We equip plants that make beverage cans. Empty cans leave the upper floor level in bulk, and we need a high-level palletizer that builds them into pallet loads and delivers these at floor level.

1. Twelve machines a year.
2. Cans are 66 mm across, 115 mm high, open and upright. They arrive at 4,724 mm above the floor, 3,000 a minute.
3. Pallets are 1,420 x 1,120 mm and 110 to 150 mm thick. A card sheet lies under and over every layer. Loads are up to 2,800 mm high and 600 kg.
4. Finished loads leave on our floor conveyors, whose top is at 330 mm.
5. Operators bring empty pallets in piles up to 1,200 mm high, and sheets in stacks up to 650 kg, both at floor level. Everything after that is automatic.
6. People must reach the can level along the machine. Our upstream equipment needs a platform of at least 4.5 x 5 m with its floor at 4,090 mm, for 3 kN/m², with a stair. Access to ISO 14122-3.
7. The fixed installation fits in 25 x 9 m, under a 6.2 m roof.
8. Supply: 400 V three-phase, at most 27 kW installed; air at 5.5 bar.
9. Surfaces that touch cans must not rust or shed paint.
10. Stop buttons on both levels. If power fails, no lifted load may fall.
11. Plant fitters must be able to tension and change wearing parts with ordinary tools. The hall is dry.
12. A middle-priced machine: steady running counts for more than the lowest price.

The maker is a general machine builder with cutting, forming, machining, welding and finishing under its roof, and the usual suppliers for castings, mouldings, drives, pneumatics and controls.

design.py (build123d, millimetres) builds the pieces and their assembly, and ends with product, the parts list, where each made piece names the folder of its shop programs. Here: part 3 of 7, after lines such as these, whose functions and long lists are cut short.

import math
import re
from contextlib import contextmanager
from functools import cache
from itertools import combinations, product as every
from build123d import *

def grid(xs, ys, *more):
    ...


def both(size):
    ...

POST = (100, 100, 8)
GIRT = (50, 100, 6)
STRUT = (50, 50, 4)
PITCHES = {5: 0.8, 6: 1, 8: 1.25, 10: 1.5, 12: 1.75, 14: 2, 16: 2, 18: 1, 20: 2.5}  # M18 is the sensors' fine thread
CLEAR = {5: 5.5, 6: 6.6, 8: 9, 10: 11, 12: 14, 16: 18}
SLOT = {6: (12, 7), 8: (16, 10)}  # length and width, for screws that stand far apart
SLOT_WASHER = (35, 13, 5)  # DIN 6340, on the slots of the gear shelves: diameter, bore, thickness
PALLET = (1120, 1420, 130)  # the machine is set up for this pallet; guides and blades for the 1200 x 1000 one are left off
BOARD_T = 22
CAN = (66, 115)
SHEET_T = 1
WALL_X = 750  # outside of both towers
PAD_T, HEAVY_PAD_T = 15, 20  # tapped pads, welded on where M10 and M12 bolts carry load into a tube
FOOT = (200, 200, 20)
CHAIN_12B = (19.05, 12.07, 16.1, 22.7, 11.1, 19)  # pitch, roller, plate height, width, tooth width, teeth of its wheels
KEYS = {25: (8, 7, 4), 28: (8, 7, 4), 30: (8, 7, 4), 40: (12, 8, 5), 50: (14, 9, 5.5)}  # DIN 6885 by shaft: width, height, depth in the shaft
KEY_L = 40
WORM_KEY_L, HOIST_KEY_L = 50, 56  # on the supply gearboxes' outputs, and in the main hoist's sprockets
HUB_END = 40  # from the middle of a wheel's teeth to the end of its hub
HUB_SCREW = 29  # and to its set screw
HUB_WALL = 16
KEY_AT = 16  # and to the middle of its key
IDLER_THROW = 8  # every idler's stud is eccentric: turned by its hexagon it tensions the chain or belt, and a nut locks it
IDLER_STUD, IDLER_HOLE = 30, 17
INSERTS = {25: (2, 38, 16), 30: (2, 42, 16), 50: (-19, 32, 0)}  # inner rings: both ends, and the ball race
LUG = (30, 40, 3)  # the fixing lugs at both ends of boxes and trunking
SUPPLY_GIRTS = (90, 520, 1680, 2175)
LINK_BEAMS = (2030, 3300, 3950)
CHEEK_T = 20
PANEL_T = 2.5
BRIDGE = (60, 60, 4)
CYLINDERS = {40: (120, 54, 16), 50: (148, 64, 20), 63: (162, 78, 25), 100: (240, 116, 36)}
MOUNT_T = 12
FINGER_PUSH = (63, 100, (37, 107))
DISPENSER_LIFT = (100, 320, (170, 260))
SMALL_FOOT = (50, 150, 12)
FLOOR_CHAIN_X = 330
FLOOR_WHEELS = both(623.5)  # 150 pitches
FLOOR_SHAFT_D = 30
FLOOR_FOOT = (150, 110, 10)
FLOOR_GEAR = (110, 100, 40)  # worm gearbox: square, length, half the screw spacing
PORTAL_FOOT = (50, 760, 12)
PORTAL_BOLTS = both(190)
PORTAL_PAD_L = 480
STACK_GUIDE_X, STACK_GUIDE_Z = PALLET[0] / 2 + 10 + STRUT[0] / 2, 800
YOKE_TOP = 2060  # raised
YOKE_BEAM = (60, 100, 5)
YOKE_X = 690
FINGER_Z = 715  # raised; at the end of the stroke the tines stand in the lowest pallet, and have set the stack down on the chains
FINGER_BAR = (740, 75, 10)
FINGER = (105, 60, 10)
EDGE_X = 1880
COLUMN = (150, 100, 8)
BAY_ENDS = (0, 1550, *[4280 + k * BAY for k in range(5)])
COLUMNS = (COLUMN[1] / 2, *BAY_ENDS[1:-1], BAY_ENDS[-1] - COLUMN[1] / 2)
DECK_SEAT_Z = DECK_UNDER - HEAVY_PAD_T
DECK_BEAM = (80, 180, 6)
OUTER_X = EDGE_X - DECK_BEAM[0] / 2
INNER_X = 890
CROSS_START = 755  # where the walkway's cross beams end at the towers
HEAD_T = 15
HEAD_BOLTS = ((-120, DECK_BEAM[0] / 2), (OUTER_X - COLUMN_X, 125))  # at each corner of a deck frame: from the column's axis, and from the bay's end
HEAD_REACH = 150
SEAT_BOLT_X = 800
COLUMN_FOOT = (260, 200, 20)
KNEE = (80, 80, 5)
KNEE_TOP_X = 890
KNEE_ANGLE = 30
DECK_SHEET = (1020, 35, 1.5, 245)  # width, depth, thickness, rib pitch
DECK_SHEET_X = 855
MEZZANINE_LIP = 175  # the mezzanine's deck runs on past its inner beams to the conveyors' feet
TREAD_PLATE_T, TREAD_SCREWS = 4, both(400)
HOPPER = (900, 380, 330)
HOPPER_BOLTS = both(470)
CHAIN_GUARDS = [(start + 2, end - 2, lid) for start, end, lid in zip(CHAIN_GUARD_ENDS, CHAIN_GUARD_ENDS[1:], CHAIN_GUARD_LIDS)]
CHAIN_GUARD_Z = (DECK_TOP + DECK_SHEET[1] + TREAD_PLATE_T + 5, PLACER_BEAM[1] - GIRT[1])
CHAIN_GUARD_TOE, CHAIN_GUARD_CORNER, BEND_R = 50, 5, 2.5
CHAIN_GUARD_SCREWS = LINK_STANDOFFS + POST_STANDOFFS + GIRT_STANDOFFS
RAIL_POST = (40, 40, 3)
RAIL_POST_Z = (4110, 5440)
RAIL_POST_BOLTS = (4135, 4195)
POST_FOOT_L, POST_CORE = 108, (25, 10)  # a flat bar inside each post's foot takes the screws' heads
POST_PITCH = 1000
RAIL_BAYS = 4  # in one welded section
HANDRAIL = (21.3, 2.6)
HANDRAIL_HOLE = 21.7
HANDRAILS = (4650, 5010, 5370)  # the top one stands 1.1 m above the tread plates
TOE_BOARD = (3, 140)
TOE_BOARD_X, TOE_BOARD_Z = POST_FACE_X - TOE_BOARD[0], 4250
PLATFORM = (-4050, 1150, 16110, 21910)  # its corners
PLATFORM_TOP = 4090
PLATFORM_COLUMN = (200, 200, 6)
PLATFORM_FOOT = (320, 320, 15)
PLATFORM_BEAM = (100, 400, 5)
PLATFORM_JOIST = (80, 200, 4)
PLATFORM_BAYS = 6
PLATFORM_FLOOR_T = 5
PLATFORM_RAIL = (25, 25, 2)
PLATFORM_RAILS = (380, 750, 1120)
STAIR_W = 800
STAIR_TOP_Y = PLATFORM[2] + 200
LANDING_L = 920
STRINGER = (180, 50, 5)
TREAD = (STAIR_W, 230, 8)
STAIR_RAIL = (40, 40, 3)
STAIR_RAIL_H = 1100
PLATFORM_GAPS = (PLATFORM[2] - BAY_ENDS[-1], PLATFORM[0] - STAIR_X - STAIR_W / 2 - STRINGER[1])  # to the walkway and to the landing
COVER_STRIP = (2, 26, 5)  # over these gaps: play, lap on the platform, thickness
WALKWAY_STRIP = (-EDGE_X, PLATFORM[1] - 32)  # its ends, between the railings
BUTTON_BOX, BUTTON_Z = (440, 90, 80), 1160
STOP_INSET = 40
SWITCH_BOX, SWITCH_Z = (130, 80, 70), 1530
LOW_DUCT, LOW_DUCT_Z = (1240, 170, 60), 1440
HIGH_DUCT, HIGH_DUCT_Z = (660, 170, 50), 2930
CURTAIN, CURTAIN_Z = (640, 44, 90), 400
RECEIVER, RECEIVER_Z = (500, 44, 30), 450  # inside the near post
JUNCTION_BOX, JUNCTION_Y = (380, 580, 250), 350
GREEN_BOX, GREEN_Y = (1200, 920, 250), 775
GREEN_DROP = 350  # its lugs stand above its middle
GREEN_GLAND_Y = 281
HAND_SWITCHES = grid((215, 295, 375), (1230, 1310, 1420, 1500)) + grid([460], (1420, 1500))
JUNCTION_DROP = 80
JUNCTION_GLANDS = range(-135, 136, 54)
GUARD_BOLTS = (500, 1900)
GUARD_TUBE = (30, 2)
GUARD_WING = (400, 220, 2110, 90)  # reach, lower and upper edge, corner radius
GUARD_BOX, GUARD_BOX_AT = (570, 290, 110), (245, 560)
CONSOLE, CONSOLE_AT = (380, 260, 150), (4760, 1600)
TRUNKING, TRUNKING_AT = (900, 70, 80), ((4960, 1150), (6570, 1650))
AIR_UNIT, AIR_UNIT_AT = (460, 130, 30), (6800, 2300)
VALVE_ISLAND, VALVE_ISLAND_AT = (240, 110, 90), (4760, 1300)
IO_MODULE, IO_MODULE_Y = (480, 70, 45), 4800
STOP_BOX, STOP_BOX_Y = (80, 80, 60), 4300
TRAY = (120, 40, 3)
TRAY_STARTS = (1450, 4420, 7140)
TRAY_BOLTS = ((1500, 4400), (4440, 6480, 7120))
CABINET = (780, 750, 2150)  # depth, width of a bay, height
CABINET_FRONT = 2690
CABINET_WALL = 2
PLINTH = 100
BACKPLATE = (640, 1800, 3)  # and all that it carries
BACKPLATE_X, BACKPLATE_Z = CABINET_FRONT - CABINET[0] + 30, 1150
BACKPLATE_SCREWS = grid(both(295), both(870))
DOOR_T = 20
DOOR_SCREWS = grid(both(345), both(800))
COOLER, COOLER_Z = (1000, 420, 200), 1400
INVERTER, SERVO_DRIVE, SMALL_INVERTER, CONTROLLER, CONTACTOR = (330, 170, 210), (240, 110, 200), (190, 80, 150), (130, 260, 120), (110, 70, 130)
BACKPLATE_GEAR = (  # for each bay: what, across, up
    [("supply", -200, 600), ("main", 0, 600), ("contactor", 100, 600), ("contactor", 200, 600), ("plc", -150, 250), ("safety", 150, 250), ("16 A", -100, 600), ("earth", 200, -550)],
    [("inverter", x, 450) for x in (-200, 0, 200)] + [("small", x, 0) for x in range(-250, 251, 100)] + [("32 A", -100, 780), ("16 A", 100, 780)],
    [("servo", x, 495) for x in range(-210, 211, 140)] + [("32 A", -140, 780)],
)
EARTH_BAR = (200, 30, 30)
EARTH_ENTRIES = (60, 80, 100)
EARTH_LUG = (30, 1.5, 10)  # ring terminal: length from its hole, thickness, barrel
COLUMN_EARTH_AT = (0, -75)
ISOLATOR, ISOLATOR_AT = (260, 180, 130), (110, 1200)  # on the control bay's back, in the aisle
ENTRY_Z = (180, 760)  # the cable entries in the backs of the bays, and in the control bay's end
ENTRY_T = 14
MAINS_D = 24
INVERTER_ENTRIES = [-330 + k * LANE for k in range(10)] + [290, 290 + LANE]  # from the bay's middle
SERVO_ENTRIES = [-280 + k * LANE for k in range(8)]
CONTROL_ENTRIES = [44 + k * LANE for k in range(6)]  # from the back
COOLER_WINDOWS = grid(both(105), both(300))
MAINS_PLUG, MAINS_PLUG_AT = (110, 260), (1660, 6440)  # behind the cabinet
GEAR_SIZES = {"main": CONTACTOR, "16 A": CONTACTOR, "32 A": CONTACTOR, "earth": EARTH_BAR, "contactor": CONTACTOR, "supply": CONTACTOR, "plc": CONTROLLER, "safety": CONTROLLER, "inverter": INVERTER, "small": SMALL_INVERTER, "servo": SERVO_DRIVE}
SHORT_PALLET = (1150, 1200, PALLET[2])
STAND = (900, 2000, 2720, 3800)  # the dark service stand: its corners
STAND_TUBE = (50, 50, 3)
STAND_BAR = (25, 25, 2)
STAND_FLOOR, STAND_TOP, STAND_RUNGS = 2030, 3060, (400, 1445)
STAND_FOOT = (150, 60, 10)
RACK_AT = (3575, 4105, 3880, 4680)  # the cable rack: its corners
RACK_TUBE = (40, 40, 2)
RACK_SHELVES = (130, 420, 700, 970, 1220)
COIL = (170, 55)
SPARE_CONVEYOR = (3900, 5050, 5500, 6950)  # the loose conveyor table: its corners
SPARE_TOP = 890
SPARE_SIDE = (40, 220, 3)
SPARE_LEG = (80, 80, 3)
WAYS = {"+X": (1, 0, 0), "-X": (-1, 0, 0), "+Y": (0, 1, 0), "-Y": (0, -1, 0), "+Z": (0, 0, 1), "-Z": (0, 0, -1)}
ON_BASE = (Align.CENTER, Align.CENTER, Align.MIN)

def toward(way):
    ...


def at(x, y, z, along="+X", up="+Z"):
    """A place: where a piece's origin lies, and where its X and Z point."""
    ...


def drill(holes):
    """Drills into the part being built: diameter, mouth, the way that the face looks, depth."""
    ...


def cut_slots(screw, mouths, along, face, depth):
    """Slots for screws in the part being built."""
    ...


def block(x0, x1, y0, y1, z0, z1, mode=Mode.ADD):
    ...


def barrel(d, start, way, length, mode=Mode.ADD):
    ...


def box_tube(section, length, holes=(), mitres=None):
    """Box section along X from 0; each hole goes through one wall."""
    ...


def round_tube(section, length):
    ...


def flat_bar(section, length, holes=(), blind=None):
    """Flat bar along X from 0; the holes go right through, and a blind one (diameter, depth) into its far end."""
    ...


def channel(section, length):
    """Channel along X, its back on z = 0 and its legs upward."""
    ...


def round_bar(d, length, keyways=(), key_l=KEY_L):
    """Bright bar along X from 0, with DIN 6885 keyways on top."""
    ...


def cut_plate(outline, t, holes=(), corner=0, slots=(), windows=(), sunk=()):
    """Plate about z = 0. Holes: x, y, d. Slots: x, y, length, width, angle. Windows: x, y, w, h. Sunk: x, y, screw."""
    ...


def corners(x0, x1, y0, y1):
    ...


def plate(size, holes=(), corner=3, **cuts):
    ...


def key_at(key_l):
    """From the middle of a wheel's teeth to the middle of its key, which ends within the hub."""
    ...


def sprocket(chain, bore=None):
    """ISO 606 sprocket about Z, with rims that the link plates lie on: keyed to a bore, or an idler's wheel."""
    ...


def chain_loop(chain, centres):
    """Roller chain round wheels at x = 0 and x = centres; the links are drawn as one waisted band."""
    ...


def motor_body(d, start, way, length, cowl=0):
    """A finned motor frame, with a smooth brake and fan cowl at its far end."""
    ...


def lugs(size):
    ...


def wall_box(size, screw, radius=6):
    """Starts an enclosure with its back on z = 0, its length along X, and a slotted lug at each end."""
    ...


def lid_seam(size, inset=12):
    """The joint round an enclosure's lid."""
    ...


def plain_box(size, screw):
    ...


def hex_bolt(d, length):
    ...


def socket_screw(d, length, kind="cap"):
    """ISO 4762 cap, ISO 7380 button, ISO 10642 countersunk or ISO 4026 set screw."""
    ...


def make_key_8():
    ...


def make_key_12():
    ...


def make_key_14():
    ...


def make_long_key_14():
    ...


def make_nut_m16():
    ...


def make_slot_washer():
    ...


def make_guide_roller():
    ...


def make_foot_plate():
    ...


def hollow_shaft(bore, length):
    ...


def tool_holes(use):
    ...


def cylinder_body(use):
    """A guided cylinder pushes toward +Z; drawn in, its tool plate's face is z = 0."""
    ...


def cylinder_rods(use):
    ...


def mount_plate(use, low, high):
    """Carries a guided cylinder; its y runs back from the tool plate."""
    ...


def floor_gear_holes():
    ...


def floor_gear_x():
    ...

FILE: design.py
def make_floor_shaft():
    half = FLOOR_CHAIN_X + HUB_END
    return round_bar(FLOOR_SHAFT_D, 2 * half, [half + x for x in (*both(FLOOR_CHAIN_X + KEY_AT), floor_gear_x() + FLOOR_GEAR[1] / 2)])


def make_floor_sprocket():
    return sprocket(CHAIN_12B, FLOOR_SHAFT_D)


def make_floor_chain():
    return chain_loop(CHAIN_12B, FLOOR_WHEELS[1] - FLOOR_WHEELS[0])


def floor_gear_threads():
    return [(8, (x, y, 0), "-Z", 16) for x, y in floor_gear_holes()]


def make_floor_gearmotor():
    square, length, _ = FLOOR_GEAR
    with BuildPart() as case:  # flange on z = 0, hollow shaft along Z, worm toward -X, motor toward +Y
        with BuildSketch():
            with Locations((-24, 0)):
                RectangleRounded(square + 48, square, 12)
        extrude(amount=length)
        barrel(90, (-63, 0, length - 15), "+Y", square / 2 + 30)
        motor_body(156, (-63, square / 2 + 30, length - 15), "+Y", 250, 70)
        block(-103, -23, 130, 220, length + 50, length + 100)  # terminal box
        barrel(45.1, (0, 0, 0), "+Z", length, Mode.SUBTRACT)
        barrel(80.1, (0, 0, 39.95), "+Z", 30.1, Mode.SUBTRACT)
        drill(floor_gear_threads())
    return case.part


def make_floor_gearmotor_output():
    return hollow_shaft(FLOOR_SHAFT_D, FLOOR_GEAR[1])


def make_portal_foot():
    return flat_bar((PORTAL_FOOT[0], PORTAL_FOOT[2]), PORTAL_FOOT[1], [("+Z", PORTAL_FOOT[1] / 2 + y, 0, CLEAR[10]) for y in PORTAL_BOLTS])


def make_portal_pad():
    return flat_bar((PORTAL_FOOT[0], PAD_T), PORTAL_PAD_L, [("+Z", PORTAL_PAD_L / 2 + y, 0, 10) for y in PORTAL_BOLTS])


def make_portal_beam():
    return box_tube(POST, 2 * WALL_X)


def portal_under():
    return LINK_BEAMS[0] + GIRT[1] / 2 + PAD_T + PORTAL_FOOT[2]


def make_lift_mount():
    return mount_plate(DISPENSER_LIFT, portal_under() + 10 - YOKE_TOP, 285)


def make_stack_guide():
    return box_tube(STRUT, portal_under() - PAD_T - SMALL_FOOT[2] - STACK_GUIDE_Z)


def make_lift_cylinder():
    return cylinder_body(DISPENSER_LIFT)


def make_lift_cylinder_rods():
    return cylinder_rods(DISPENSER_LIFT)


def make_yoke_pad():
    return plate((130, 130, MOUNT_T), [(x, y, CLEAR[8]) for x, y in tool_holes(DISPENSER_LIFT)])


def make_yoke_beam():
    return box_tube(YOKE_BEAM, 2 * YOKE_X)


def finger_mount_z():
    return FINGER_Z + CYLINDERS[FINGER_PUSH[0]][1] / 2


def make_yoke_leg():
    return box_tube(BRIDGE, YOKE_TOP - 2 * MOUNT_T - YOKE_BEAM[1] - finger_mount_z())


def make_finger_mount():
    return mount_plate(FINGER_PUSH, -BRIDGE[0] - 10, 130)


def make_finger_cylinder():
    return cylinder_body(FINGER_PUSH)


def make_finger_cylinder_rods():
    return cylinder_rods(FINGER_PUSH)


def make_fork_bar():
    return plate(FINGER_BAR, [(x, y, CLEAR[8]) for x, y in tool_holes(FINGER_PUSH)])


def make_fork_tine():
    length, width, t = FINGER
    return cut_plate([(0, -width / 2), (length - 20, -width / 2), (length, -10), (length, 10), (length - 20, width / 2), (0, width / 2)], t)


# ---------------------------------------------------------------- Walkway

def make_column():
    return box_tube(COLUMN, DECK_SEAT_Z - HEAD_T - COLUMN_FOOT[2])


def make_column_foot():
    return plate(COLUMN_FOOT, grid(both(103), both(72), CLEAR[16]) + [(*COLUMN_EARTH_AT, 8)], 10)


def make_column_head():
    return cut_plate(corners(-HEAD_REACH, 85, *both(HEAD_REACH)), HEAD_T, [(x, dy, CLEAR[12]) for x, y in HEAD_BOLTS for dy in both(y)], 8)


def make_end_column_head():
    return cut_plate(corners(-HEAD_REACH, 85, -60, HEAD_REACH - COLUMNS[0]), HEAD_T, [(x, y - COLUMNS[0], CLEAR[12]) for x, y in HEAD_BOLTS], 8)


def make_corner_pad():
    return cut_plate(corners(-HEAD_REACH, COLUMN[0] / 2, 0, HEAD_REACH), HEAVY_PAD_T, [(x, y, 12) for x, y in HEAD_BOLTS], 3)


def make_deck_pad():
    return plate((DECK_BEAM[0], DECK_BEAM[0], HEAVY_PAD_T), [(0, 0, 12)])


def make_knee_brace():
    return box_tube(KNEE, (EDGE_X - COLUMN[0] - KNEE_TOP_X) / math.sin(math.radians(KNEE_ANGLE)), mitres=(KNEE_ANGLE, KNEE_ANGLE - 90))


def make_knee_head():
    return cut_plate(corners(CROSS_START + 10 - KNEE_TOP_X, 70, -75, 75), HEAD_T, grid([SEAT_BOLT_X - KNEE_TOP_X], both(DECK_BEAM[0] / 2), CLEAR[12]), 8)


def ribs(bay):
    """The middles of a deck sheet's ribs, from the start of its bay."""
    length = BAY_ENDS[bay + 1] - BAY_ENDS[bay]
    count = round(length / DECK_SHEET[3])
    return [length * (k + 0.5) / count for k in range(count)]


def deck_screws(bay):
    return [ribs(bay)[k] for k in (0, -1)]


def edge_beam(bay):
    return box_tube(DECK_BEAM, BAY_ENDS[bay + 1] - BAY_ENDS[bay], [("+Z", y, 0, 8) for y in deck_screws(bay)])


def make_short_edge_beam():
    return edge_beam(0)


def make_middle_edge_beam():
    return edge_beam(1)


def make_long_edge_beam():
    return edge_beam(2)


def inner_beam(bay):
    return box_tube(DECK_BEAM, BAY_ENDS[bay + 1] - BAY_ENDS[bay] - 2 * DECK_BEAM[0], [("+Z", y - DECK_BEAM[0], 0, 8) for y in deck_screws(bay)])


def make_short_inner_beam():
    return inner_beam(0)


def make_middle_inner_beam():
    return inner_beam(1)


def make_long_inner_beam():
    return inner_beam(2)


def make_walkway_cross_beam():
    return box_tube(DECK_BEAM, EDGE_X - DECK_BEAM[0] - CROSS_START)


def make_mezzanine_cross_beam():
    return box_tube(DECK_BEAM, 2 * (EDGE_X - DECK_BEAM[0]))


def make_mezzanine_joist():
    half = INNER_X - DECK_BEAM[0] / 2
    return box_tube(DECK_BEAM, 2 * half, [("-Z", half + x, 0, 6) for x in HOPPER_BOLTS])


def tread_screws(bay):
    """On the flats next to a deck sheet's first and last rib."""
    return grid([sum(ribs(bay)[:2]) / 2, sum(ribs(bay)[-2:]) / 2], TREAD_SCREWS)


def rivet_nuts(bay):
    return [(8, (x, y, DECK_SHEET[1]), "+Z", 14) for x, y in tread_screws(bay)]


def deck_sheet(bay, lip=0):
    """Its length lies along X from 0, its width about y = 0 with the lip toward +Y, the ribs' bottoms on z = 0."""
    width, depth, t, _ = DECK_SHEET
    length = BAY_ENDS[bay + 1] - BAY_ENDS[bay]
    under = [(2, depth - t)] + [p for x in ribs(bay) for p in ((x - 30, depth - t), (x - 15, 0), (x + 15, 0), (x + 30, depth - t))] + [(length - 2, depth - t)]
    over = [(2, depth)] + [p for x in ribs(bay) for p in ((x - 29, depth), (x - 14, t), (x + 14, t), (x + 29, depth))] + [(length - 2, depth)]
    with BuildPart() as sheet:
        with BuildSketch(Plane.XZ.offset(-lip / 2)):
            Polygon(*under, *reversed(over), align=None)
        extrude(amount=(width + lip) / 2 - 5, both=True)
        middle = DECK_SHEET_X + width / 2
        cut_slots(8, grid(deck_screws(bay), (middle - INNER_X, middle - OUTER_X), t), "+X", "+Z", t)
        for _, mouth, _, length in rivet_nuts(bay):
            barrel(14, mouth, "-Z", length)
        drill(rivet_nuts(bay))
    return sheet.part


def make_short_deck_sheet():
    return deck_sheet(0)


def make_middle_deck_sheet():
    return deck_sheet(1)


def make_long_deck_sheet():
    return deck_sheet(2)


def make_mezzanine_deck_sheet():
    return deck_sheet(3, MEZZANINE_LIP)


def tread_plate(bay, lip=0):
    """It lies on a deck sheet and reaches out to the toe board; its chequer is left off."""
    inner, outer = DECK_SHEET[0] / 2 - 5 + lip, DECK_SHEET_X + DECK_SHEET[0] / 2 - TOE_BOARD_X + 5
    return cut_plate(corners(2, BAY_ENDS[bay + 1] - BAY_ENDS[bay] - 2, outer, inner), TREAD_PLATE_T, corner=5, slots=[(x, y, *SLOT[8], 0) for x, y in tread_screws(bay)])


def make_short_tread_plate():
    return tread_plate(0)


def make_middle_tread_plate():
    return tread_plate(1)


def make_long_tread_plate():
    return tread_plate(2)


def make_mezzanine_tread_plate():
    return tread_plate(3, MEZZANINE_LIP)


def chain_guard_slots(k):
    start, end, _ = CHAIN_GUARDS[k]
    return [(y - start, z - CHAIN_GUARD_Z[0]) for y, z in CHAIN_GUARD_SCREWS if start < y < end]


def chain_guard(k):
    """Its web lies about z = 0, along X from 0; the lower flange reaches out over the tread plate, the upper one in over the chains."""
    (start, end, lid), height, t = CHAIN_GUARDS[k], CHAIN_GUARD_Z[1] - CHAIN_GUARD_Z[0], PANEL_T
    toe_tip, lid_tip = CHAIN_GUARD_TOE - t / 2, t / 2 - lid
    outside, inside = [(0, -t / 2), (height, t / 2)], [(height - t, -t / 2), (t, t / 2)]
    with BuildPart() as guard:
        with BuildSketch(Plane.YZ) as section:
            Polygon((0, toe_tip), outside[0], inside[0], (height - t, lid_tip), (height, lid_tip), outside[1], inside[1], (t, toe_tip), align=None)
            for bends, radius in ((outside, BEND_R + t), (inside, BEND_R)):
                fillet([section.vertices().sort_by_distance(bend)[0] for bend in bends], radius)
        extrude(amount=end - start, dir=(1, 0, 0))
        levels = guard.edges().filter_by(Axis.Y).group_by(Axis.Z)
        fillet(levels[0] + levels[-1], CHAIN_GUARD_CORNER)
        cut_slots(8, [(x, y, t / 2) for x, y in chain_guard_slots(k)], "+X", "+Z", t)
    return guard.part


def make_front_chain_guard():
    return chain_guard(0)


def make_middle_chain_guard():
    return chain_guard(1)


def make_rear_chain_guard():
    return chain_guard(2)


def make_reject_hopper():
    top, bottom, depth = HOPPER
    with BuildPart() as hopper:
        for wall, mode in ((0, Mode.ADD), (8, Mode.SUBTRACT)):
            with BuildSketch():
                Rectangle(top - 2 * wall, top - 2 * wall)
            with BuildSketch(Plane.XY.offset(-depth)):
                Rectangle(bottom - 2 * wall, bottom - 2 * wall)
            loft(mode=mode)
        with BuildSketch():
            Rectangle(top + 90, top + 90)
            Rectangle(top - 20, top - 20, mode=Mode.SUBTRACT)
        extrude(amount=-8)
        cut_slots(6, [(x, 0, 0) for x in HOPPER_BOLTS], "+X", "+Z", 8)
    return hopper.part


def make_rail_post():
    """Its screws clamp the core and the inner wall, and go in through larger holes in the outer one."""
    rails = [(face, z - RAIL_POST_Z[0], 0, HANDRAIL_HOLE) for z in HANDRAILS for face in ("+Y", "-Y")]
    bolts = [(face, z - RAIL_POST_Z[0], 0, d) for z in RAIL_POST_BOLTS for face, d in (("+Z", 18), ("-Z", CLEAR[10]))]
    return box_tube(RAIL_POST, RAIL_POST_Z[1] - RAIL_POST_Z[0], rails + bolts)


def make_post_core():
    return flat_bar(POST_CORE, POST_FOOT_L, [("+Z", z - RAIL_POST_Z[0], 0, CLEAR[10]) for z in RAIL_POST_BOLTS])


def make_post_pad():
    return flat_bar((RAIL_POST[0], PAD_T), POST_FOOT_L, [("+Z", z - RAIL_POST_Z[0], 0, 10) for z in RAIL_POST_BOLTS])


def make_post_plug():
    """Its gripping ribs are drawn as a smooth stem of the tube's bore."""
    side, _, wall = RAIL_POST
    with BuildPart() as plug:
        for size, radius, amount in ((side, 2 * wall, 4), (side - 2 * wall, wall, -14)):
            with BuildSketch():
                RectangleRounded(size, size, radius)
            extrude(amount=amount)
    return plug.part


def make_rail_hole_plug():
    r, grip = HANDRAIL_HOLE / 2, RAIL_POST[2] + 0.1
    with BuildPart() as plug:
        with BuildSketch(Plane.XZ):
            Polygon((0, 2), (13, 2), (13, 0), (r - 0.1, 0), (r - 0.1, -grip), (r + 0.4, -grip), (r - 0.6, -8), (r - 1.3, -8), (r - 1.3, 0), (0, 0), align=None)
        revolve(axis=Axis.Z)
        with PolarLocations(r, 6):  # slits between the barbed fingers
            Box(6, 2, 8, align=(Align.CENTER, Align.CENTER, Align.MAX), mode=Mode.SUBTRACT)
    return plug.part


def make_handrail():
    return round_tube(HANDRAIL, RAIL_BAYS * POST_PITCH - 2)


def make_toe_board():
    return flat_bar(TOE_BOARD, RAIL_BAYS * POST_PITCH - 2)


# ---------------------------------------------------------------- Blue platform and stair

def platform_under():
    return PLATFORM_TOP - PLATFORM_FLOOR_T - PLATFORM_BEAM[1]


def make_platform_column():
    return box_tube(PLATFORM_COLUMN, platform_under() - 2 * PLATFORM_FOOT[2])


def make_platform_foot():
    return plate(PLATFORM_FOOT, grid(both(130), both(130), CLEAR[16]), 10)


def make_platform_head():
    return plate((PLATFORM_COLUMN[0] + 20, PLATFORM_COLUMN[1] + 20, PLATFORM_FOOT[2]), corner=10)


def make_platform_cross_beam():
    return box_tube(PLATFORM_BEAM, PLATFORM[1] - PLATFORM[0])


def make_platform_side_beam():
    return box_tube(PLATFORM_BEAM, span(PLATFORM, 1, PLATFORM_BEAM))


def make_platform_joist():
    return box_tube(PLATFORM_JOIST, (span(PLATFORM, 0, PLATFORM_BEAM) - PLATFORM_BEAM[0]) / 2)


def make_platform_floor():
    return plate(((PLATFORM[1] - PLATFORM[0]) / 2 - 4, (PLATFORM[3] - PLATFORM[2]) / PLATFORM_BAYS - 4, PLATFORM_FLOOR_T))


def make_platform_post():
    return box_tube(STAIR_RAIL, PLATFORM_RAILS[-1] + 30)


def make_platform_rail():
    return box_tube(PLATFORM_RAIL, PLATFORM[3] - PLATFORM[2])


def make_platform_front_rail():
    return box_tube(PLATFORM_RAIL, -EDGE_X - PLATFORM[0] - 100)


def make_platform_far_rail():
    return box_tube(PLATFORM_RAIL, PLATFORM[3] - STAIR_TOP_Y - LANDING_L)


def make_platform_rear_rail():
    return box_tube(PLATFORM_RAIL, PLATFORM[1] - PLATFORM[0] - PLATFORM_BEAM[0] + STAIR_RAIL[0] - 10)


def make_platform_toe_board():
    return flat_bar(TOE_BOARD, PLATFORM[3] - PLATFORM[2])


def make_platform_front_toe_board():
    return flat_bar(TOE_BOARD, -EDGE_X - PLATFORM[0] - 100)


def make_platform_far_toe_board():
    return flat_bar(TOE_BOARD, PLATFORM[3] - STAIR_TOP_Y - LANDING_L)


def make_platform_rear_toe_board():
    return flat_bar(TOE_BOARD, PLATFORM[1] - PLATFORM[0] - PLATFORM_BEAM[0] + STAIR_RAIL[0] - 10)


def cover_strip(length, gap_width):
    play, lap, t = COVER_STRIP
    return plate((length, gap_width - play + lap, t))


def make_walkway_cover_strip():
    return cover_strip(WALKWAY_STRIP[1] - WALKWAY_STRIP[0], PLATFORM_GAPS[0])


def make_landing_cover_strip():
    return cover_strip(LANDING_L - 4, PLATFORM_GAPS[1])


def make_stair_stringer():
    return box_tube(STRINGER, (PLATFORM_TOP - 160) * math.sqrt(2), mitres=(-45, 45))


def make_stair_tread():
    return plate(TREAD, slots=grid(range(-300, 301, 200), both(40), 150, 20, 0))


def make_landing_beam():
    return box_tube((STRINGER[1], 280, 5), LANDING_L)


def make_landing_plate():
    return plate((STAIR_W + 2 * STRINGER[1], LANDING_L, TREAD[2]))


def make_landing_leg():
    return box_tube(POST, PLATFORM_TOP - TREAD[2] - 280 - FOOT[2])


def make_stair_foot():
    return plate((200, 320, FOOT[2]), grid(both(75), both(130), CLEAR[16]), 10)


def make_stair_post():
    return box_tube(STAIR_RAIL, STAIR_RAIL_H + 150)


def make_stair_rail():
    return box_tube(STAIR_RAIL, (PLATFORM_TOP - 400) * math.sqrt(2))


def make_inner_stair_rail():
    return box_tube(STAIR_RAIL, (PLATFORM_TOP - 770) * math.sqrt(2))


def make_landing_rail():
    return box_tube(STAIR_RAIL, LANDING_L - 2 * STAIR_RAIL[0] - 80)


def make_landing_end_rail():
    return box_tube(STAIR_RAIL, STAIR_W + 1.5 * STRINGER[1] - STAIR_RAIL[0] / 2)


def make_landing_toe_board():
    return flat_bar(TOE_BOARD, LANDING_L)


def make_landing_end_toe_board():
    return flat_bar(TOE_BOARD, STAIR_W + 2 * STRINGER[1] - TOE_BOARD[0])


# ---------------------------------------------------------------- Electrics, air and guards

def buttons(points, depth, d=30, high=12):
    for x, y in points:
        barrel(d, (x, y, depth), "+Z", high)


def stop_thread(size):
    """The stop button stands near the upper end of its box."""
    return [(20, (size[0] / 2 - STOP_INSET, 0, size[2]), "+Z", 14)]


def make_button_station():
    with BuildPart() as box:
        wall_box(BUTTON_BOX, 8)
        buttons(grid(range(-180, 100, 55), [0]), BUTTON_BOX[2])
        drill(stop_thread(BUTTON_BOX))
    return box.part


def make_stop_station():
    length, width, depth = STOP_BOX
    with BuildPart() as box:
        wall_box(STOP_BOX, 6)
        block(4 - length / 2, length / 2 - 4, 4 - width / 2, width / 2 - 4, 4, depth - 12, Mode.SUBTRACT)
        drill(stop_thread(STOP_BOX) + [(7, (length / 2, 0, 25), "+X", 4)])
    return box.part


def make_emergency_stop_button():
    with BuildPart() as button:
        barrel(20, (0, 0, -12), "+Z", 34)
        barrel(30, (0, 0, 0), "+Z", 8)
        barrel(42, (0, 0, 20), "+Z", 14)
        fillet(button.edges().sort_by(Axis.Z)[-1], 7)
    return button.part


def make_reset_station():
    with BuildPart() as box:
        wall_box(SWITCH_BOX, 8)
        buttons(grid(both(32), [0]), SWITCH_BOX[2])
    return box.part


def make_low_duct():
    return plain_box(LOW_DUCT, 8)


def make_high_duct():
    return plain_box(HIGH_DUCT, 8)


def make_curtain_sender():
    return plain_box(CURTAIN, 8)


def make_curtain_receiver():
    return plain_box(RECEIVER, 8)


def make_junction_box():
    length, width, depth = JUNCTION_BOX
    with BuildPart() as box:
        wall_box((length, 60, 20), 8)
        block(-length / 2, length / 2, -width / 2 - JUNCTION_DROP, width / 2 - JUNCTION_DROP, 0, depth)
        block(length / 2 - 70, length / 2 - 30, 20, 130, depth, depth + 8)  # latch
        for x in JUNCTION_GLANDS:
            barrel(28, (x, width / 2 - JUNCTION_DROP, depth / 2), "+Y", 30)  # glands
    return box.part


def switch_threads():
    """The switches face into the tower."""
    return [(20, (GREEN_Y - y, z - SUPPLY_GIRTS[2], 0), "-Z", 14) for y, z in HAND_SWITCHES]


def make_hand_control_panel():
    length, width, depth = GREEN_BOX
    with BuildPart() as box:
        wall_box((length, 60, 20), 8)
        block(-length / 2, length / 2, -width / 2 - GREEN_DROP, width / 2 - GREEN_DROP, 0, depth)
        block(2 - length / 2, length / 2 - 2, 2 - width / 2 - GREEN_DROP, width / 2 - 2 - GREEN_DROP, 2, depth - 2, Mode.SUBTRACT)
        for _, mouth, _, _ in switch_threads():
            barrel(30, mouth, "+Z", 12)  # lock nuts
        gland = (GREEN_Y - GREEN_GLAND_Y, -width / 2 - GREEN_DROP, depth / 2)
        barrel(20, gland, "+Y", 15)
        drill(switch_threads() + [(8.5, gland, "-Y", 15)])
    return box.part


def make_selector_switch():
    with BuildPart() as switch:
        barrel(20, (0, 0, -12), "+Z", 12)
        barrel(38, (0, 0, 0), "+Z", 10)
        block(-16, 16, -4, 4, 10, 24)
    return switch.part


def guard_path():
    """The corners of the guard wing's frame: out from the post, and up."""
    reach, low, high, _ = GUARD_WING
    return [(0, low), (reach, low), (reach, high), (0, high)]


def make_guard_frame():
    d, wall = GUARD_TUBE
    with BuildPart() as frame:
        with BuildLine() as path:
            FilletPolyline(*guard_path(), radius=GUARD_WING[3])
        with BuildSketch(Plane(origin=(*guard_path()[0], 0), z_dir=(1, 0, 0))):
            Circle(d / 2)
            Circle(d / 2 - wall, mode=Mode.SUBTRACT)
        sweep(path=path.line)
    return frame.part

def make_guard_stile():
    _, low, high, _ = GUARD_WING
    return flat_bar((80, 8), high - low + 60, [("+Z", z - low + 30, 0, SLOT[8][1]) for z in GUARD_BOLTS])


def make_guard_screen():
    reach, low, high, _ = GUARD_WING
    mesh = [(x, z, 28, 130) for x in range(50, 360, 42) for z in range(960, 2020, 150)]
    shape = [(12, low), (reach - 50, low), (reach, low + 50), (reach, high - 50), (reach - 50, high), (12, high)]
    return cut_plate(shape, 3, [(GUARD_BOX_AT[0], GUARD_BOX_AT[1] + z, 6) for z in lugs(GUARD_BOX)], windows=mesh)


def make_guard_terminal_box():
    depth = GUARD_BOX[2]
    with BuildPart() as box:
        wall_box(GUARD_BOX, 6)
        lid_seam(GUARD_BOX)
        block(10, 230, -110, 0, depth, depth + 3)  # rating plate
    return box.part


def make_touch_console():
    length, width, depth = CONSOLE
    with BuildPart() as box:
        wall_box(CONSOLE, 6, 12)
        block(30 - length / 2, length / 2 - 100, 30 - width / 2, width / 2 - 30, depth - 3, depth, Mode.SUBTRACT)
        buttons([(length / 2 - 50, 60)], depth, 42, 30)
        buttons([(length / 2 - 50, y) for y in (-10, -70)], depth)
    return box.part


def make_trunking():
    return plain_box(TRUNKING, 6)


def make_air_service_unit():
    depth = AIR_UNIT[2]
    with BuildPart() as unit:
        wall_box((AIR_UNIT[0], 50, 8), 6)
        block(40, 150, -65, 65, 0, depth + 70)
        barrel(70, (150, 0, depth + 25), "+X", 70)  # regulator knob
        barrel(66, (40, 0, depth + 25), "-X", 170)  # filter bowl
        barrel(14, (-130, 0, depth + 25), "-X", 40)  # drain
        barrel(52, (95, 0, depth + 70), "+Z", 22)  # gauge
        barrel(30, (95, -90, depth + 25), "+Y", 180)  # G1/2 ports
    return unit.part


def make_valve_island():
    _, width, depth = VALVE_ISLAND
    with BuildPart() as island:
        wall_box(VALVE_ISLAND, 6)
        for x in range(-90, 91, 26):
            block(x - 1, x + 1, -width, width, depth - 25, depth, Mode.SUBTRACT)
    return island.part


def make_deck_io_module():
    return plain_box(IO_MODULE, 6)


def cable_tray(k):
    width, height, wall = TRAY
    with BuildPart() as tray:
        add(channel(TRAY, TRAY_STARTS[k + 1] - TRAY_STARTS[k]))
        cut_slots(8, [(y - TRAY_STARTS[k], -width / 2, height / 2) for y in TRAY_BOLTS[k]], "+X", "-Y", wall)
    return tray.part


def make_front_cable_tray():
    return cable_tray(0)


def make_rear_cable_tray():
    return cable_tray(1)


def cabinet_threads():
    back = [(8, (BACKPLATE_X - CABINET_FRONT, y, BACKPLATE_Z + z), "+X", 14) for y, z in BACKPLATE_SCREWS]
    return back + [(8, (0, y, BACKPLATE_Z + z), "+X", 14) for y, z in DOOR_SCREWS]


def cabinet_bay(open_sides, back_entries):
    """Starts a bay with its open front on x = 0; it has no side wall toward a neighbour."""
    depth, width, height = CABINET
    w = CABINET_WALL
    block(-depth, 0, -width / 2, width / 2, PLINTH, height)
    block(w - depth, -20, w - width / 2, width / 2 - w, PLINTH + w, height - w, Mode.SUBTRACT)
    block(-30, 0, 45 - width / 2, width / 2 - 45, PLINTH + 45, height - 45, Mode.SUBTRACT)
    for side in open_sides:
        block(25 - depth, -45, side * width / 2 - w, side * width / 2 + w, PLINTH + 45, height - 45, Mode.SUBTRACT)
    block(30 - depth, -30, -width / 2, width / 2, 0, PLINTH)
    for y, z in BACKPLATE_SCREWS:
        barrel(24, (-depth, y, BACKPLATE_Z + z), "+X", 30)
    block(90 - depth, 290 - depth, -330, 330, height, height + 6)  # roof plate
    block(-depth, ENTRY_T - depth, min(back_entries) - 25, max(back_entries) + 25, ENTRY_Z[0] - 25, ENTRY_Z[0] + 25)  # entry frame with grommets
    drill([(15, (-depth, y, ENTRY_Z[0]), "-X", ENTRY_T) for y in back_entries] + cabinet_threads())


def isolator_threads():
    return [(8, (-CABINET[0], ISOLATOR_AT[0], ISOLATOR_AT[1] + z), "-X", 12) for z in lugs(ISOLATOR)]


def cooler_threads():
    return [(8, (-CABINET[0] / 2, -CABINET[1] / 2, COOLER_Z + z), "-Y", 12) for z in lugs(COOLER)]


def make_control_bay():
    depth, width, height = CABINET
    end = -width / 2
    with BuildPart() as bay:
        cabinet_bay([1], [0, *EARTH_ENTRIES])
        for _, mouth, _, length in isolator_threads():
            barrel(20, mouth, "+X", length)  # rivet nuts
        block(-depth / 2 - 20, 20 - depth / 2, end, end + 15, PLINTH, height)  # side stiffener
        block(CONTROL_ENTRIES[0] - 25 - depth, CONTROL_ENTRIES[-1] + 25 - depth, end, end + ENTRY_T, ENTRY_Z[1] - 25, ENTRY_Z[1] + 25)
        for x, z in COOLER_WINDOWS:
            block(x - 75 - depth / 2, x + 75 - depth / 2, end, end + CABINET_WALL, COOLER_Z + z - 100, COOLER_Z + z + 100, Mode.SUBTRACT)
        drill([(13, (x - depth, end, ENTRY_Z[1]), "-Y", ENTRY_T) for x in CONTROL_ENTRIES] + cooler_threads())
        drill([(MAINS_D + 1, (-depth, 0, ENTRY_Z[0]), "-X", ENTRY_T)] + isolator_threads())
    return bay.part


def make_inverter_bay():
    with BuildPart() as bay:
        cabinet_bay(both(1), INVERTER_ENTRIES)
    return bay.part


def make_servo_bay():
    with BuildPart() as bay:
        cabinet_bay([-1], SERVO_ENTRIES)
    return bay.part


def make_mains_plug():
    d, length = MAINS_PLUG
    with BuildPart() as plug:
        barrel(50, (0, 0, 0), "+Z", 40)  # cord grip
        barrel(d - 20, (0, 0, 40), "+Z", length - 130)
        barrel(d, (0, 0, 60), "+Z", 20)
        barrel(d, (0, 0, length - 110), "+Z", 30)  # bayonet ring
        barrel(70, (0, 0, length - 90), "+Z", 90)
        barrel(64, (0, 0, length - 65), "+Z", 65, Mode.SUBTRACT)
        with Locations((0, 0, length - 65)), PolarLocations(18, 5):
            Cylinder(4, 55, align=ON_BASE)
    return plug.part


def make_cabinet_door():
    _, width, height = CABINET
    with BuildPart() as door:
        block(0, DOOR_T, 5 - width / 2, width / 2 - 5, PLINTH + 5, height - 5)
        chamfer(door.edges().group_by(Axis.X)[-1], 4)
        cut_slots(8, [(DOOR_T, y, BACKPLATE_Z + z) for y, z in DOOR_SCREWS], "+Z", "+X", DOOR_T)
    return door.part


def make_cabinet_cooler():
    _, width, depth = COOLER
    with BuildPart() as cooler:
        wall_box(COOLER, 8)
        for x in range(-450, 451, 50):  # louvres
            if x not in (-150, 200):
                block(x - 8, x + 8, 30 - width / 2, width / 2 - 30, depth - 8, depth, Mode.SUBTRACT)
    return cooler.part


def backplate(bay):
    gear = [(x, y + dy, 6) for kind, x, y in BACKPLATE_GEAR[bay] for dy in lugs(GEAR_SIZES[kind])]
    return plate(BACKPLATE, gear, 5, slots=[(x, y, *SLOT[8], 90) for x, y in BACKPLATE_SCREWS])


def make_control_backplate():
    return backplate(0)


def make_inverter_backplate():
    return backplate(1)


def make_servo_backplate():
    return backplate(2)


def make_main_isolator():
    depth = ISOLATOR[2]
    with BuildPart() as box:
        wall_box(ISOLATOR, 8)
        lid_seam(ISOLATOR)
        barrel(64, (0, 0, depth), "+Z", 10)
        block(-40, 40, -8, 8, depth, depth + 34)
    return box.part


def make_main_breaker():
    return plain_box(CONTACTOR, 6)


def make_drive_breaker():
    return plain_box(CONTACTOR, 6)


def make_small_breaker():
    return plain_box(CONTACTOR, 6)


def make_earth_bar():
    with BuildPart() as bar:
        wall_box(EARTH_BAR, 6, 2)
        buttons(grid(range(-81, 82, 18), [0]), EARTH_BAR[2], 10, 4)
    return bar.part


def make_earth_terminal():
    length, t, d = EARTH_LUG
    with BuildPart() as terminal:
        with BuildSketch():
            Circle(8)
            Rectangle(length, d - 2, align=(Align.MIN, Align.CENTER))
            Circle(4.2, mode=Mode.SUBTRACT)
        extrude(amount=t)
        barrel(d, (length / 2, 0, d / 2 + 0.1), "+X", length / 2)
    return terminal.part


def make_safety_contactor():
    return plain_box(CONTACTOR, 6)


def make_power_supply():
    return plain_box(CONTACTOR, 6)


def make_line_controller():
    return plain_box(CONTROLLER, 6)


def make_safety_controller():
    return plain_box(CONTROLLER, 6)


def drive_case(size):
    """A drive with a finned heat sink behind it and a keypad in front."""
    length, width, depth = size
    with BuildPart() as case:
        wall_box(size, 6)
        lid_seam(size, 6)
        with BuildSketch(Plane.YZ) as ducts:
            with Locations((0, depth / 4)), GridLocations(6, 0, width // 6 - 3, 1):
                Rectangle(4, 0.4 * depth)
        extrude(ducts.sketch, amount=length / 2, both=True, mode=Mode.SUBTRACT)
        block(length / 2 - 90, length / 2 - 20, -25, 25, depth, depth + 8)
    return case.part


def make_hoist_inverter():
    return drive_case(INVERTER)


def make_conveyor_inverter():
    return drive_case(SMALL_INVERTER)


def make_servo_drive():
    return drive_case(SERVO_DRIVE)


# ---------------------------------------------------------------- Loads, and the equipment that stands by the machine

def pallet(size):
    width, length, height = size
    deck = height - BOARD_T
    with BuildPart() as part:
        for x in (0, *both(width / 2 - 50)):
            for y in (0, *both(length / 2 - 50)):
                block(x - 50, x + 50, y - 50, y + 50, 0, deck)
        for x in (0, *both(FLOOR_CHAIN_X), *both(width / 2 - 50)):
            block(x - 50, x + 50, -length / 2, length / 2, 0, BOARD_T)
        for y in (0, *both(length / 2 - 50)):
            block(-width / 2, width / 2, y - 50, y + 50, 0, BOARD_T)
            block(-width / 2, width / 2, y - 50, y + 50, deck - 18, deck)
        for k in range(-3, 4):
            x = k * (width - 130) / 6
            block(x - 65, x + 65, -length / 2, length / 2, deck, height)
    return part.part


def make_pallet():
    return pallet(PALLET)


def make_short_pallet():
    return pallet(SHORT_PALLET)


def can_row(width, row):
    """The middles of the cans across a layer; each odd row has one fewer, and nests between its neighbours."""
    count = round(width / CAN[0]) - row % 2
    return [(k - (count - 1) / 2) * CAN[0] for k in range(count)]


def can_layer(size, open_tops=False):
    """A nested layer of empty cans as one block; only the outer cans are drawn round."""
    d, height = CAN
    across, row = len(can_row(size[0], 0)), d * math.sqrt(0.75)
    rows = int((size[1] - d) // row) + 1
    lines = [[(x, (j - (rows - 1) / 2) * row) for x in can_row(size[0], j)] for j in range(rows)]
    rim = lines[0] + lines[-1] + [p for line in lines[1:-1] for p in (line[0], line[-1])]
    with BuildPart() as layer:
        for radius, z0, z1 in ((d / 2 - 0.5, 0, height - 14), (d / 2 - 6, height - 14, height)):
            with BuildSketch(Plane.XY.offset(z0)):
                Rectangle((across - 1.6) * d, (rows - 1) * row)
                with Locations(*rim):
                    Circle(radius)
            extrude(amount=z1 - z0)
        if open_tops:
            with BuildSketch(Plane.XY.offset(height)):
                with Locations(*[p for line in lines for p in line]):
                    Circle(d / 2 - 8)
            extrude(amount=-60, mode=Mode.SUBTRACT)
    return layer.part


def make_can_layer():
    return can_layer(PALLET)


def make_formed_can_layer():
    return can_layer(PALLET, open_tops=True)


def make_short_can_layer():
    return can_layer(SHORT_PALLET)


def make_tier_sheet():
    return plate((*PALLET[:2], SHEET_T), corner=30)


def make_short_tier_sheet():
    return plate((*SHORT_PALLET[:2], SHEET_T), corner=30)


def span(box, k, tube):
    """The clear distance between the corner posts of a frame, along x (0) or y (1)."""
    return box[2 * k + 1] - box[2 * k] - 2 * tube[0]


def make_stand_post():
    return box_tube(STAND_TUBE, STAND_TOP - STAND_FOOT[2])


def make_stand_foot():
    return plate(STAND_FOOT, grid(both(55), [0], CLEAR[12]), 8)


def make_stand_cross_rail():
    return box_tube(STAND_TUBE, span(STAND, 0, STAND_TUBE))


def make_stand_side_rail():
    return box_tube(STAND_TUBE, span(STAND, 1, STAND_TUBE))


def make_stand_baluster():
    return box_tube(STAND_BAR, STAND_TOP - STAND_FLOOR - 2 * STAND_TUBE[0] + 25)


def make_stand_floor():
    return plate((span(STAND, 0, STAND_TUBE), span(STAND, 1, STAND_TUBE), 4), corner=0)


def make_rack_post():
    return box_tube(RACK_TUBE, RACK_SHELVES[-1] + RACK_TUBE[0] / 2)


def make_rack_cross_rail():
    return box_tube(RACK_TUBE, span(RACK_AT, 0, RACK_TUBE))


def make_rack_shelf():
    return plate((span(RACK_AT, 0, RACK_TUBE), span(RACK_AT, 1, RACK_TUBE) + 2 * RACK_TUBE[0] - 20, 2), corner=0)


def make_rack_side_rail():
    return box_tube(RACK_TUBE, span(RACK_AT, 1, RACK_TUBE))


def make_cable_coil():
    radius, thick = COIL
    with BuildPart() as coil:
        with BuildSketch(Plane.XZ):
            with Locations((radius, 1.5 * thick)):
                RectangleRounded(1.8 * thick, 3 * thick, 0.6 * thick)
        revolve(axis=Axis.Z)
    return coil.part


def make_spare_side():
    return box_tube(SPARE_SIDE, SPARE_CONVEYOR[1] - SPARE_CONVEYOR[0])


def make_spare_end():
    return box_tube(SPARE_SIDE, span(SPARE_CONVEYOR, 1, SPARE_SIDE))


def make_spare_leg():
    return box_tube(SPARE_LEG, SPARE_TOP - SPARE_SIDE[1] - FLOOR_FOOT[2])


def make_spare_rung():
    return box_tube(STAND_TUBE, span(SPARE_CONVEYOR, 1, SPARE_LEG))


def make_spare_foot():
    return plate((140, 140, FLOOR_FOOT[2]), corner=10)


def make_spare_slide_bar():
    return round_tube((50, 2), span(SPARE_CONVEYOR, 1, SPARE_SIDE))


# ---------------------------------------------------------------- Screws

def make_bolt_m8x12():
    return hex_bolt(8, 12)


def make_bolt_m8x16():
    return hex_bolt(8, 16)


def make_bolt_m10x20():
    return hex_bolt(10, 20)


def make_bolt_m10x25():
    return hex_bolt(10, 25)


def make_bolt_m12x30():
    return hex_bolt(12, 30)


def make_bolt_m12x35():
    return hex_bolt(12, 35)


def make_bolt_m12x40():
    return hex_bolt(12, 40)


def make_bolt_m14x25():
    return hex_bolt(14, 25)


def make_bolt_m16x40():
    return hex_bolt(16, 40)


def make_bolt_m16x45():
    return hex_bolt(16, 45)


def make_button_screw_m6x10():
    return socket_screw(6, 10, "button")


def make_button_screw_m8x12():
    return socket_screw(8, 12, "button")


def make_button_screw_m8x16():
    return socket_screw(8, 16, "button")


def make_button_screw_m8x30():
    return socket_screw(8, 30, "button")


def make_cap_screw_m5x16():
    return socket_screw(5, 16)


def make_cap_screw_m6x16():
    return socket_screw(6, 16)


def make_cap_screw_m6x20():
    return socket_screw(6, 20)


def make_cap_screw_m6x35():
    return socket_screw(6, 35)


def make_cap_screw_m6x50():
    return socket_screw(6, 50)


def make_cap_screw_m8x20():
    return socket_screw(8, 20)


def make_cap_screw_m8x25():
    return socket_screw(8, 25)


def make_cap_screw_m10x25():
    return socket_screw(10, 25)


def make_cap_screw_m10x80():
    return socket_screw(10, 80)


def make_set_screw_m6x6():
    return socket_screw(6, 6, "set")


def make_set_screw_m8x16():
    return socket_screw(8, 16, "set")


def make_sunk_screw_m6x20():
    return socket_screw(6, 20, "sunk")


def make_sunk_screw_m8x20():
    return socket_screw(8, 20, "sunk")


def make_sunk_screw_m12x25():
    return socket_screw(12, 25, "sunk")


# ---------------------------------------------------------------- Places, bodies and the order of assembly

MAKERS, PLACES, BOXES, SLANTED, BODIES = {}, {}, {}, set(), {"frame": []}
JOINS, JOINTS, COUPLES, DRIVES, ORDER, ANCHORED, BESIDE, CABLES = [], [], [], [], [], [], [], []
bench = [{"steps": ORDER, "copies": [], "body": "frame"}]  # the machine, and the groups being built aside
view = {"signs": (1, 1, 1), "shift": Vector()}  # how the side being laid out lies in the machine


@cache
def name_of(make):
    return re.sub(r"\b(m\d+|\d+b\b)", lambda m: m[0].upper(), make.__name__[5:].replace("_", " ").capitalize())


@cache
def solid(make):
    return make()


@cache
def outline(make):
    return solid(make).bounding_box(optimal=False)


@cache
def symmetry(make):
    """The axis across which a piece is its own mirror image."""
    box, middle = outline(make), solid(make).center()
    return next(k for k in "ZYX" if abs(getattr(middle, k)) < 1e-5 and abs(getattr(box.center(), k)) < 1)


def copies(make):
    return [Part(solid(make).wrapped.Moved(place.wrapped)) for place in PLACES[name_of(make)]]


def turned(way):
    return Vector(*(s * v for s, v in zip(view["signs"], toward(way))))


def point(x, y, z):
    return [round(v, 3) for v in turned((x, y, z)) + view["shift"]]


def views(*settings):
    before = dict(view)
    for label, signs, shift in settings:
        view.update(signs=tuple(a * b for a, b in zip(before["signs"], signs)), shift=before["shift"] + Vector(*(a * b for a, b in zip(before["signs"], shift))))
        yield label
    view.update(before)


def both_sides():
    """Lays out the near side, then its mirror image."""
    return views(("near", (1, 1, 1), (0, 0, 0)), ("far", (-1, 1, 1), (0, 0, 0)))


def half_turns(y):
    """Lays out one half, then the same turned about the upright axis at y."""
    return views(("near", (1, 1, 1), (0, 0, 0)), ("far", (-1, -1, 1), (0, 2 * y, 0)))


def shifted(ys):
    return views(*[(k + 1, (1, 1, 1), (0, y, 0)) for k, y in enumerate(ys)])


def place(make, plane, body=None):
    """Records one copy and gives its name."""
    x, z = turned(plane.x_dir), turned(plane.z_dir)
    if math.prod(view["signs"]) < 0:
        x, z = {"X": (-x, z), "Y": (x, z), "Z": (x, -z)}[symmetry(make)]
    plane = Plane(origin=turned(plane.origin) + view["shift"], x_dir=x, z_dir=z)
    places = PLACES.setdefault(name_of(make), [])
    places.append(plane.location)
    name, box = f"{name_of(make)}-{len(places)}", outline(make)
    ends = [plane.origin + plane.x_dir * a + plane.y_dir * b + plane.z_dir * c for a, b, c in every(*zip(box.min, box.max))]
    BOXES[name] = [(min(values), max(values)) for values in zip(*ends)]
    MAKERS[name_of(make)] = make
    if max(map(abs, x)) < 0.999:
        SLANTED.add(name)
    BODIES.setdefault(body or bench[-1]["body"], []).append(name)
    return name


def named(piece):
    return [name for name in BOXES if name.rpartition("-")[0] == piece]


def overlaps(a, b):
    return [min(p[1], q[1]) - max(p[0], q[0]) for p, q in zip(a, b)]


def moved(box, move):
    return [(low + m, high + m) for (low, high), m in zip(box, move)]


def is_clear(boxes, move):
    """Whether these boxes can make that straight move past all that is there."""
    for box in boxes:
        (x0, x1), (y0, y1), (z0, z1) = [(low + min(m, 0) + 0.3, high + max(m, 0) - 0.3) for (low, high), m in zip(box, move)]
        for name in bench[-1]["copies"]:
            x, y, z = BOXES[name]
            if x[0] < x1 and x0 < x[1] and y[0] < y1 and y0 < y[1] and z[0] < z1 and z0 < z[1]:
                return False
    return True


def way_out(boxes):
    """A straight way out that nothing blocks, never through the floor."""
    ways = ("+Z", "+X", "-X", "-Y", "+Y") + ("-Z",) * (len(bench) > 1)
    return next((toward(way) for way in ways if is_clear(boxes, toward(way) * 1e5)), None)


def whole_way(boxes, way):
    """How far they go along a way until they are past all that is there."""
    k = max(range(3), key=lambda k: abs(tuple(way)[k]))
    sign = tuple(way)[k]
    ahead = max(sign * v for name in bench[-1]["copies"] for v in BOXES[name][k])
    return max(round(ahead - min(sign * v for box in boxes for v in box[k])), 0) + 20


def detour(boxes):
    """A short move after which a straight way out is open."""
    for length, way in every((60, 150, 300, 600, 1200, 2400), WAYS):
        move = toward(way) * length
        after = [moved(box, move) for box in boxes]
        if min(box[2][0] for box in after) > 0 and is_clear(boxes, move) and way_out(after):
            return [move]
    return []


def step(names, way=None, travel=None, path=None, in_place=None, group=None):
    """One step of the order: the way in is the one given, or else the first that is open."""
    entry = {"put": ["@" + group] if group else names}
    boxes = [BOXES[name] for name in names]
    if in_place:
        entry["in_place"] = in_place
    elif path:
        entry["path"] = [list(turned(move)) for move in path]
    elif travel:
        first = turned(way) * travel
        boxes = [moved(box, first) for box in boxes]
        more = [] if way_out(boxes) else detour(boxes)
        entry.update({"path": [list(move) for move in [first] + more]} if more else {"from": list(turned(way)), "travel": travel})
    elif bench[-1]["copies"]:
        way = turned(way) if way else way_out(boxes)
        more = [] if way else detour(boxes)
        way = way or toward("+Z")
        entry.update({"path": [list(move) for move in more]} if more else {"from": list(way), "travel": whole_way(boxes, way)})
    bench[-1]["steps"].append(entry)
    bench[-1]["copies"] += names


def put(make, *planes, body=None, **how):
    """Puts copies of a piece in, one step each."""
    names = []
    for plane in planes:
        names.append(place(make, plane, body))
        step(names[-1:], **how)
    return names


def unit(fixed, moving, plane, body, on=None, **how):
    """Puts in a bought unit: its fixed and its moving part together."""
    names = [place(fixed, plane, on), place(moving, plane, body)]
    step(names, **how)
    return names


def screws(make, points, way, body=None, beyond=5):
    """Drives screws whose heads bear at these points and face that way. Their thread locker is left off."""
    across = "+Y" if way[1] == "X" else "+X"
    names = [place(make, at(*p, across, way), body) for p in points]
    travel = round(-outline(make).min.Z) + beyond
    together = way_out([moved(BOXES[name], turned(way) * travel) for name in names])
    for some in [names] if together else [[name] for name in names]:
        step(some, way, travel)
    return names


def slot_bolts(make, points, way):
    """Drives bolts through slots, each on a thick washer that lies at its point."""
    put(make_slot_washer, *[at(*p, "+Y", way) for p in points], way=way, travel=10)
    screws(make, [tuple(Vector(*p) + toward(way) * SLOT_WASHER[2]) for p in points], way)


def gap(*names):
    one, other = [PLACES[piece][int(k) - 1] * solid(MAKERS[piece]) for piece, _, k in (name.rpartition("-") for name in names)]
    return one.distance_to(other)


@contextmanager
def group(title, body=None, welded=False, **how):
    """Builds a group aside and then puts it in. In a weldment all faces that butt are joined by fillet welds."""
    bench.append({"steps": [], "copies": [], "body": body or bench[-1]["body"]})
    yield
    built = bench.pop()
    if welded:
        for a, b in combinations(built["copies"], 2):
            least, second, _ = sorted(overlaps(BOXES[a], BOXES[b]))
            if least > -0.3 and second > 1.5 and (least < 0.3 and not {a, b} & SLANTED or gap(a, b) < 0.5):
                JOINS.append([a, b, "weld"])
    title += f" {len(BOXES)}"
    bench[-1]["steps"].append({"group": title, "steps": built["steps"]})
    step(built["copies"], group=title, **how)


def join(kind, name, *others):
    JOINS.extend([name, other, kind] for other in others)


def hinge(name, on, where, axis="+X"):
    JOINTS.append({"name": name, "type": "hinge", "on": on, "moves": name, "at": point(*where), "axis": list(toward(axis))})


def slide(name, on, where, axis, span, **more):
    JOINTS.append({"name": name, "type": "slide", "on": on, "moves": name, "at": point(*where), "axis": list(turned(axis)), "range": list(span), **more})


def couple(follows, leads, between, **how):
    COUPLES.append({"follows": follows, "drive": leads, "between": list(between), **how})


def drive(joint, by, rated, peak, speed, brake=False):
    DRIVES.append({"joint": joint, "by": list(by), "rated": round(rated), "peak": round(peak), "speed": round(speed), "brake": brake})


def foot(x, y, make=make_foot_plate, t=FOOT[2]):
    ANCHORED.extend(put(make, at(x, y, t / 2)))


def fit_key(d, x, y, z, key_l=KEY_L):
    """Lays a key into a shaft along x."""
    keys = {(8, KEY_L): make_key_8, (12, WORM_KEY_L): make_key_12, (14, KEY_L): make_key_14, (14, HOIST_KEY_L): make_long_key_14}
    put(keys[KEYS[d][0], key_l], at(x, y, z + d / 2 - KEYS[d][2]), way="+Z", travel=20)


def fit_wheel(make, d, x, y, z, hub, way, key_l=KEY_L):
    """Keys a wheel to a shaft along x, with its teeth at x and its hub toward hub, and locks it by its set screw."""
    sign = toward(hub).X
    fit_key(d, x + sign * key_at(key_l), y, z, key_l)
    wheel = put(make, at(x, y, z, "+Z", hub), way=way)
    screws(make_set_screw_m8x16, [(x + sign * HUB_SCREW, y, z - d / 2 - HUB_WALL)], "-Z")
    return wheel[0]


def fit_bearing(housing, inner, d, plane, body, on=None, **how):
    """Slides an insert bearing onto its shaft and runs the grub screw down."""
    unit(housing, inner, plane, body, on, **how)
    mouth = plane.origin + plane.x_dir * (d / 2 + 6) + plane.z_dir * (INSERTS[d][1] - 5)
    screws(make_set_screw_m6x6, [tuple(mouth)], next(k for k, v in WAYS.items() if plane.x_dir.dot(Vector(v)) > 0.9), body)


def fit_rollers(body, x, ys, zs, top):
    """Lowers the combined rollers down their channels and bolts them to the carriage's cheek at x."""
    for y, z in every(ys, zs):
        put(make_guide_roller, at(x, y, z, "+Y", "+X"), body=body, way="+Z", travel=round(top - z) + 45)
    screws(make_bolt_m16x40, [(x - CHEEK_T, y, z) for y, z in every(ys, zs)], "-X", body)


def hang(make, size, plane, screw, body=None):
    """Screws an enclosure on by its two lugs."""
    facing = next(k for k, v in WAYS.items() if plane.z_dir.dot(Vector(v)) > 0.9)
    name = put(make, plane, body=body, way=facing, travel=20)[0]
    screws(screw, [tuple(plane.from_local_coords((x, 0, LUG[2]))) for x in lugs(size)], facing, body)
    return name


def fit_idler(stud, wheel, name, x, y, z, facing, back, throw="+Z", path=None):
    """Puts in an idler whose teeth lie at x, and its nut that far behind them; the stud's throw stands across the run, at half its take-up."""
    hinge(name, "frame", (x, y, z))
    idler = unit(stud, wheel, at(x, y, z, throw, facing), name, "frame", way=facing, travel=IDLER_STUD + 5, path=path)[1]
    behind = -toward(facing)
    put(make_nut_m16, at(*(Vector(x, y, z) + toward(throw) * IDLER_THROW + behind * back), throw, behind), way=behind, travel=22)
    return idler


def made(folder, material, finish):
    return {"folder": folder, "material": material, "finish": finish}


def bought(name, material, finish, grams, threads=None):
    return {"bought": name, "material": material, "finish": finish, "grams": grams, **({"threads": threads} if threads else {})}


def prop(*words):
    return {**bought(*words), "prop": True}


def tapped(holes):
    return [{"male": False, "d": d, "pitch": PITCHES[d], "from": list(mouth), "to": list(Vector(mouth) - toward(face) * depth)} for d, mouth, face, depth in holes]
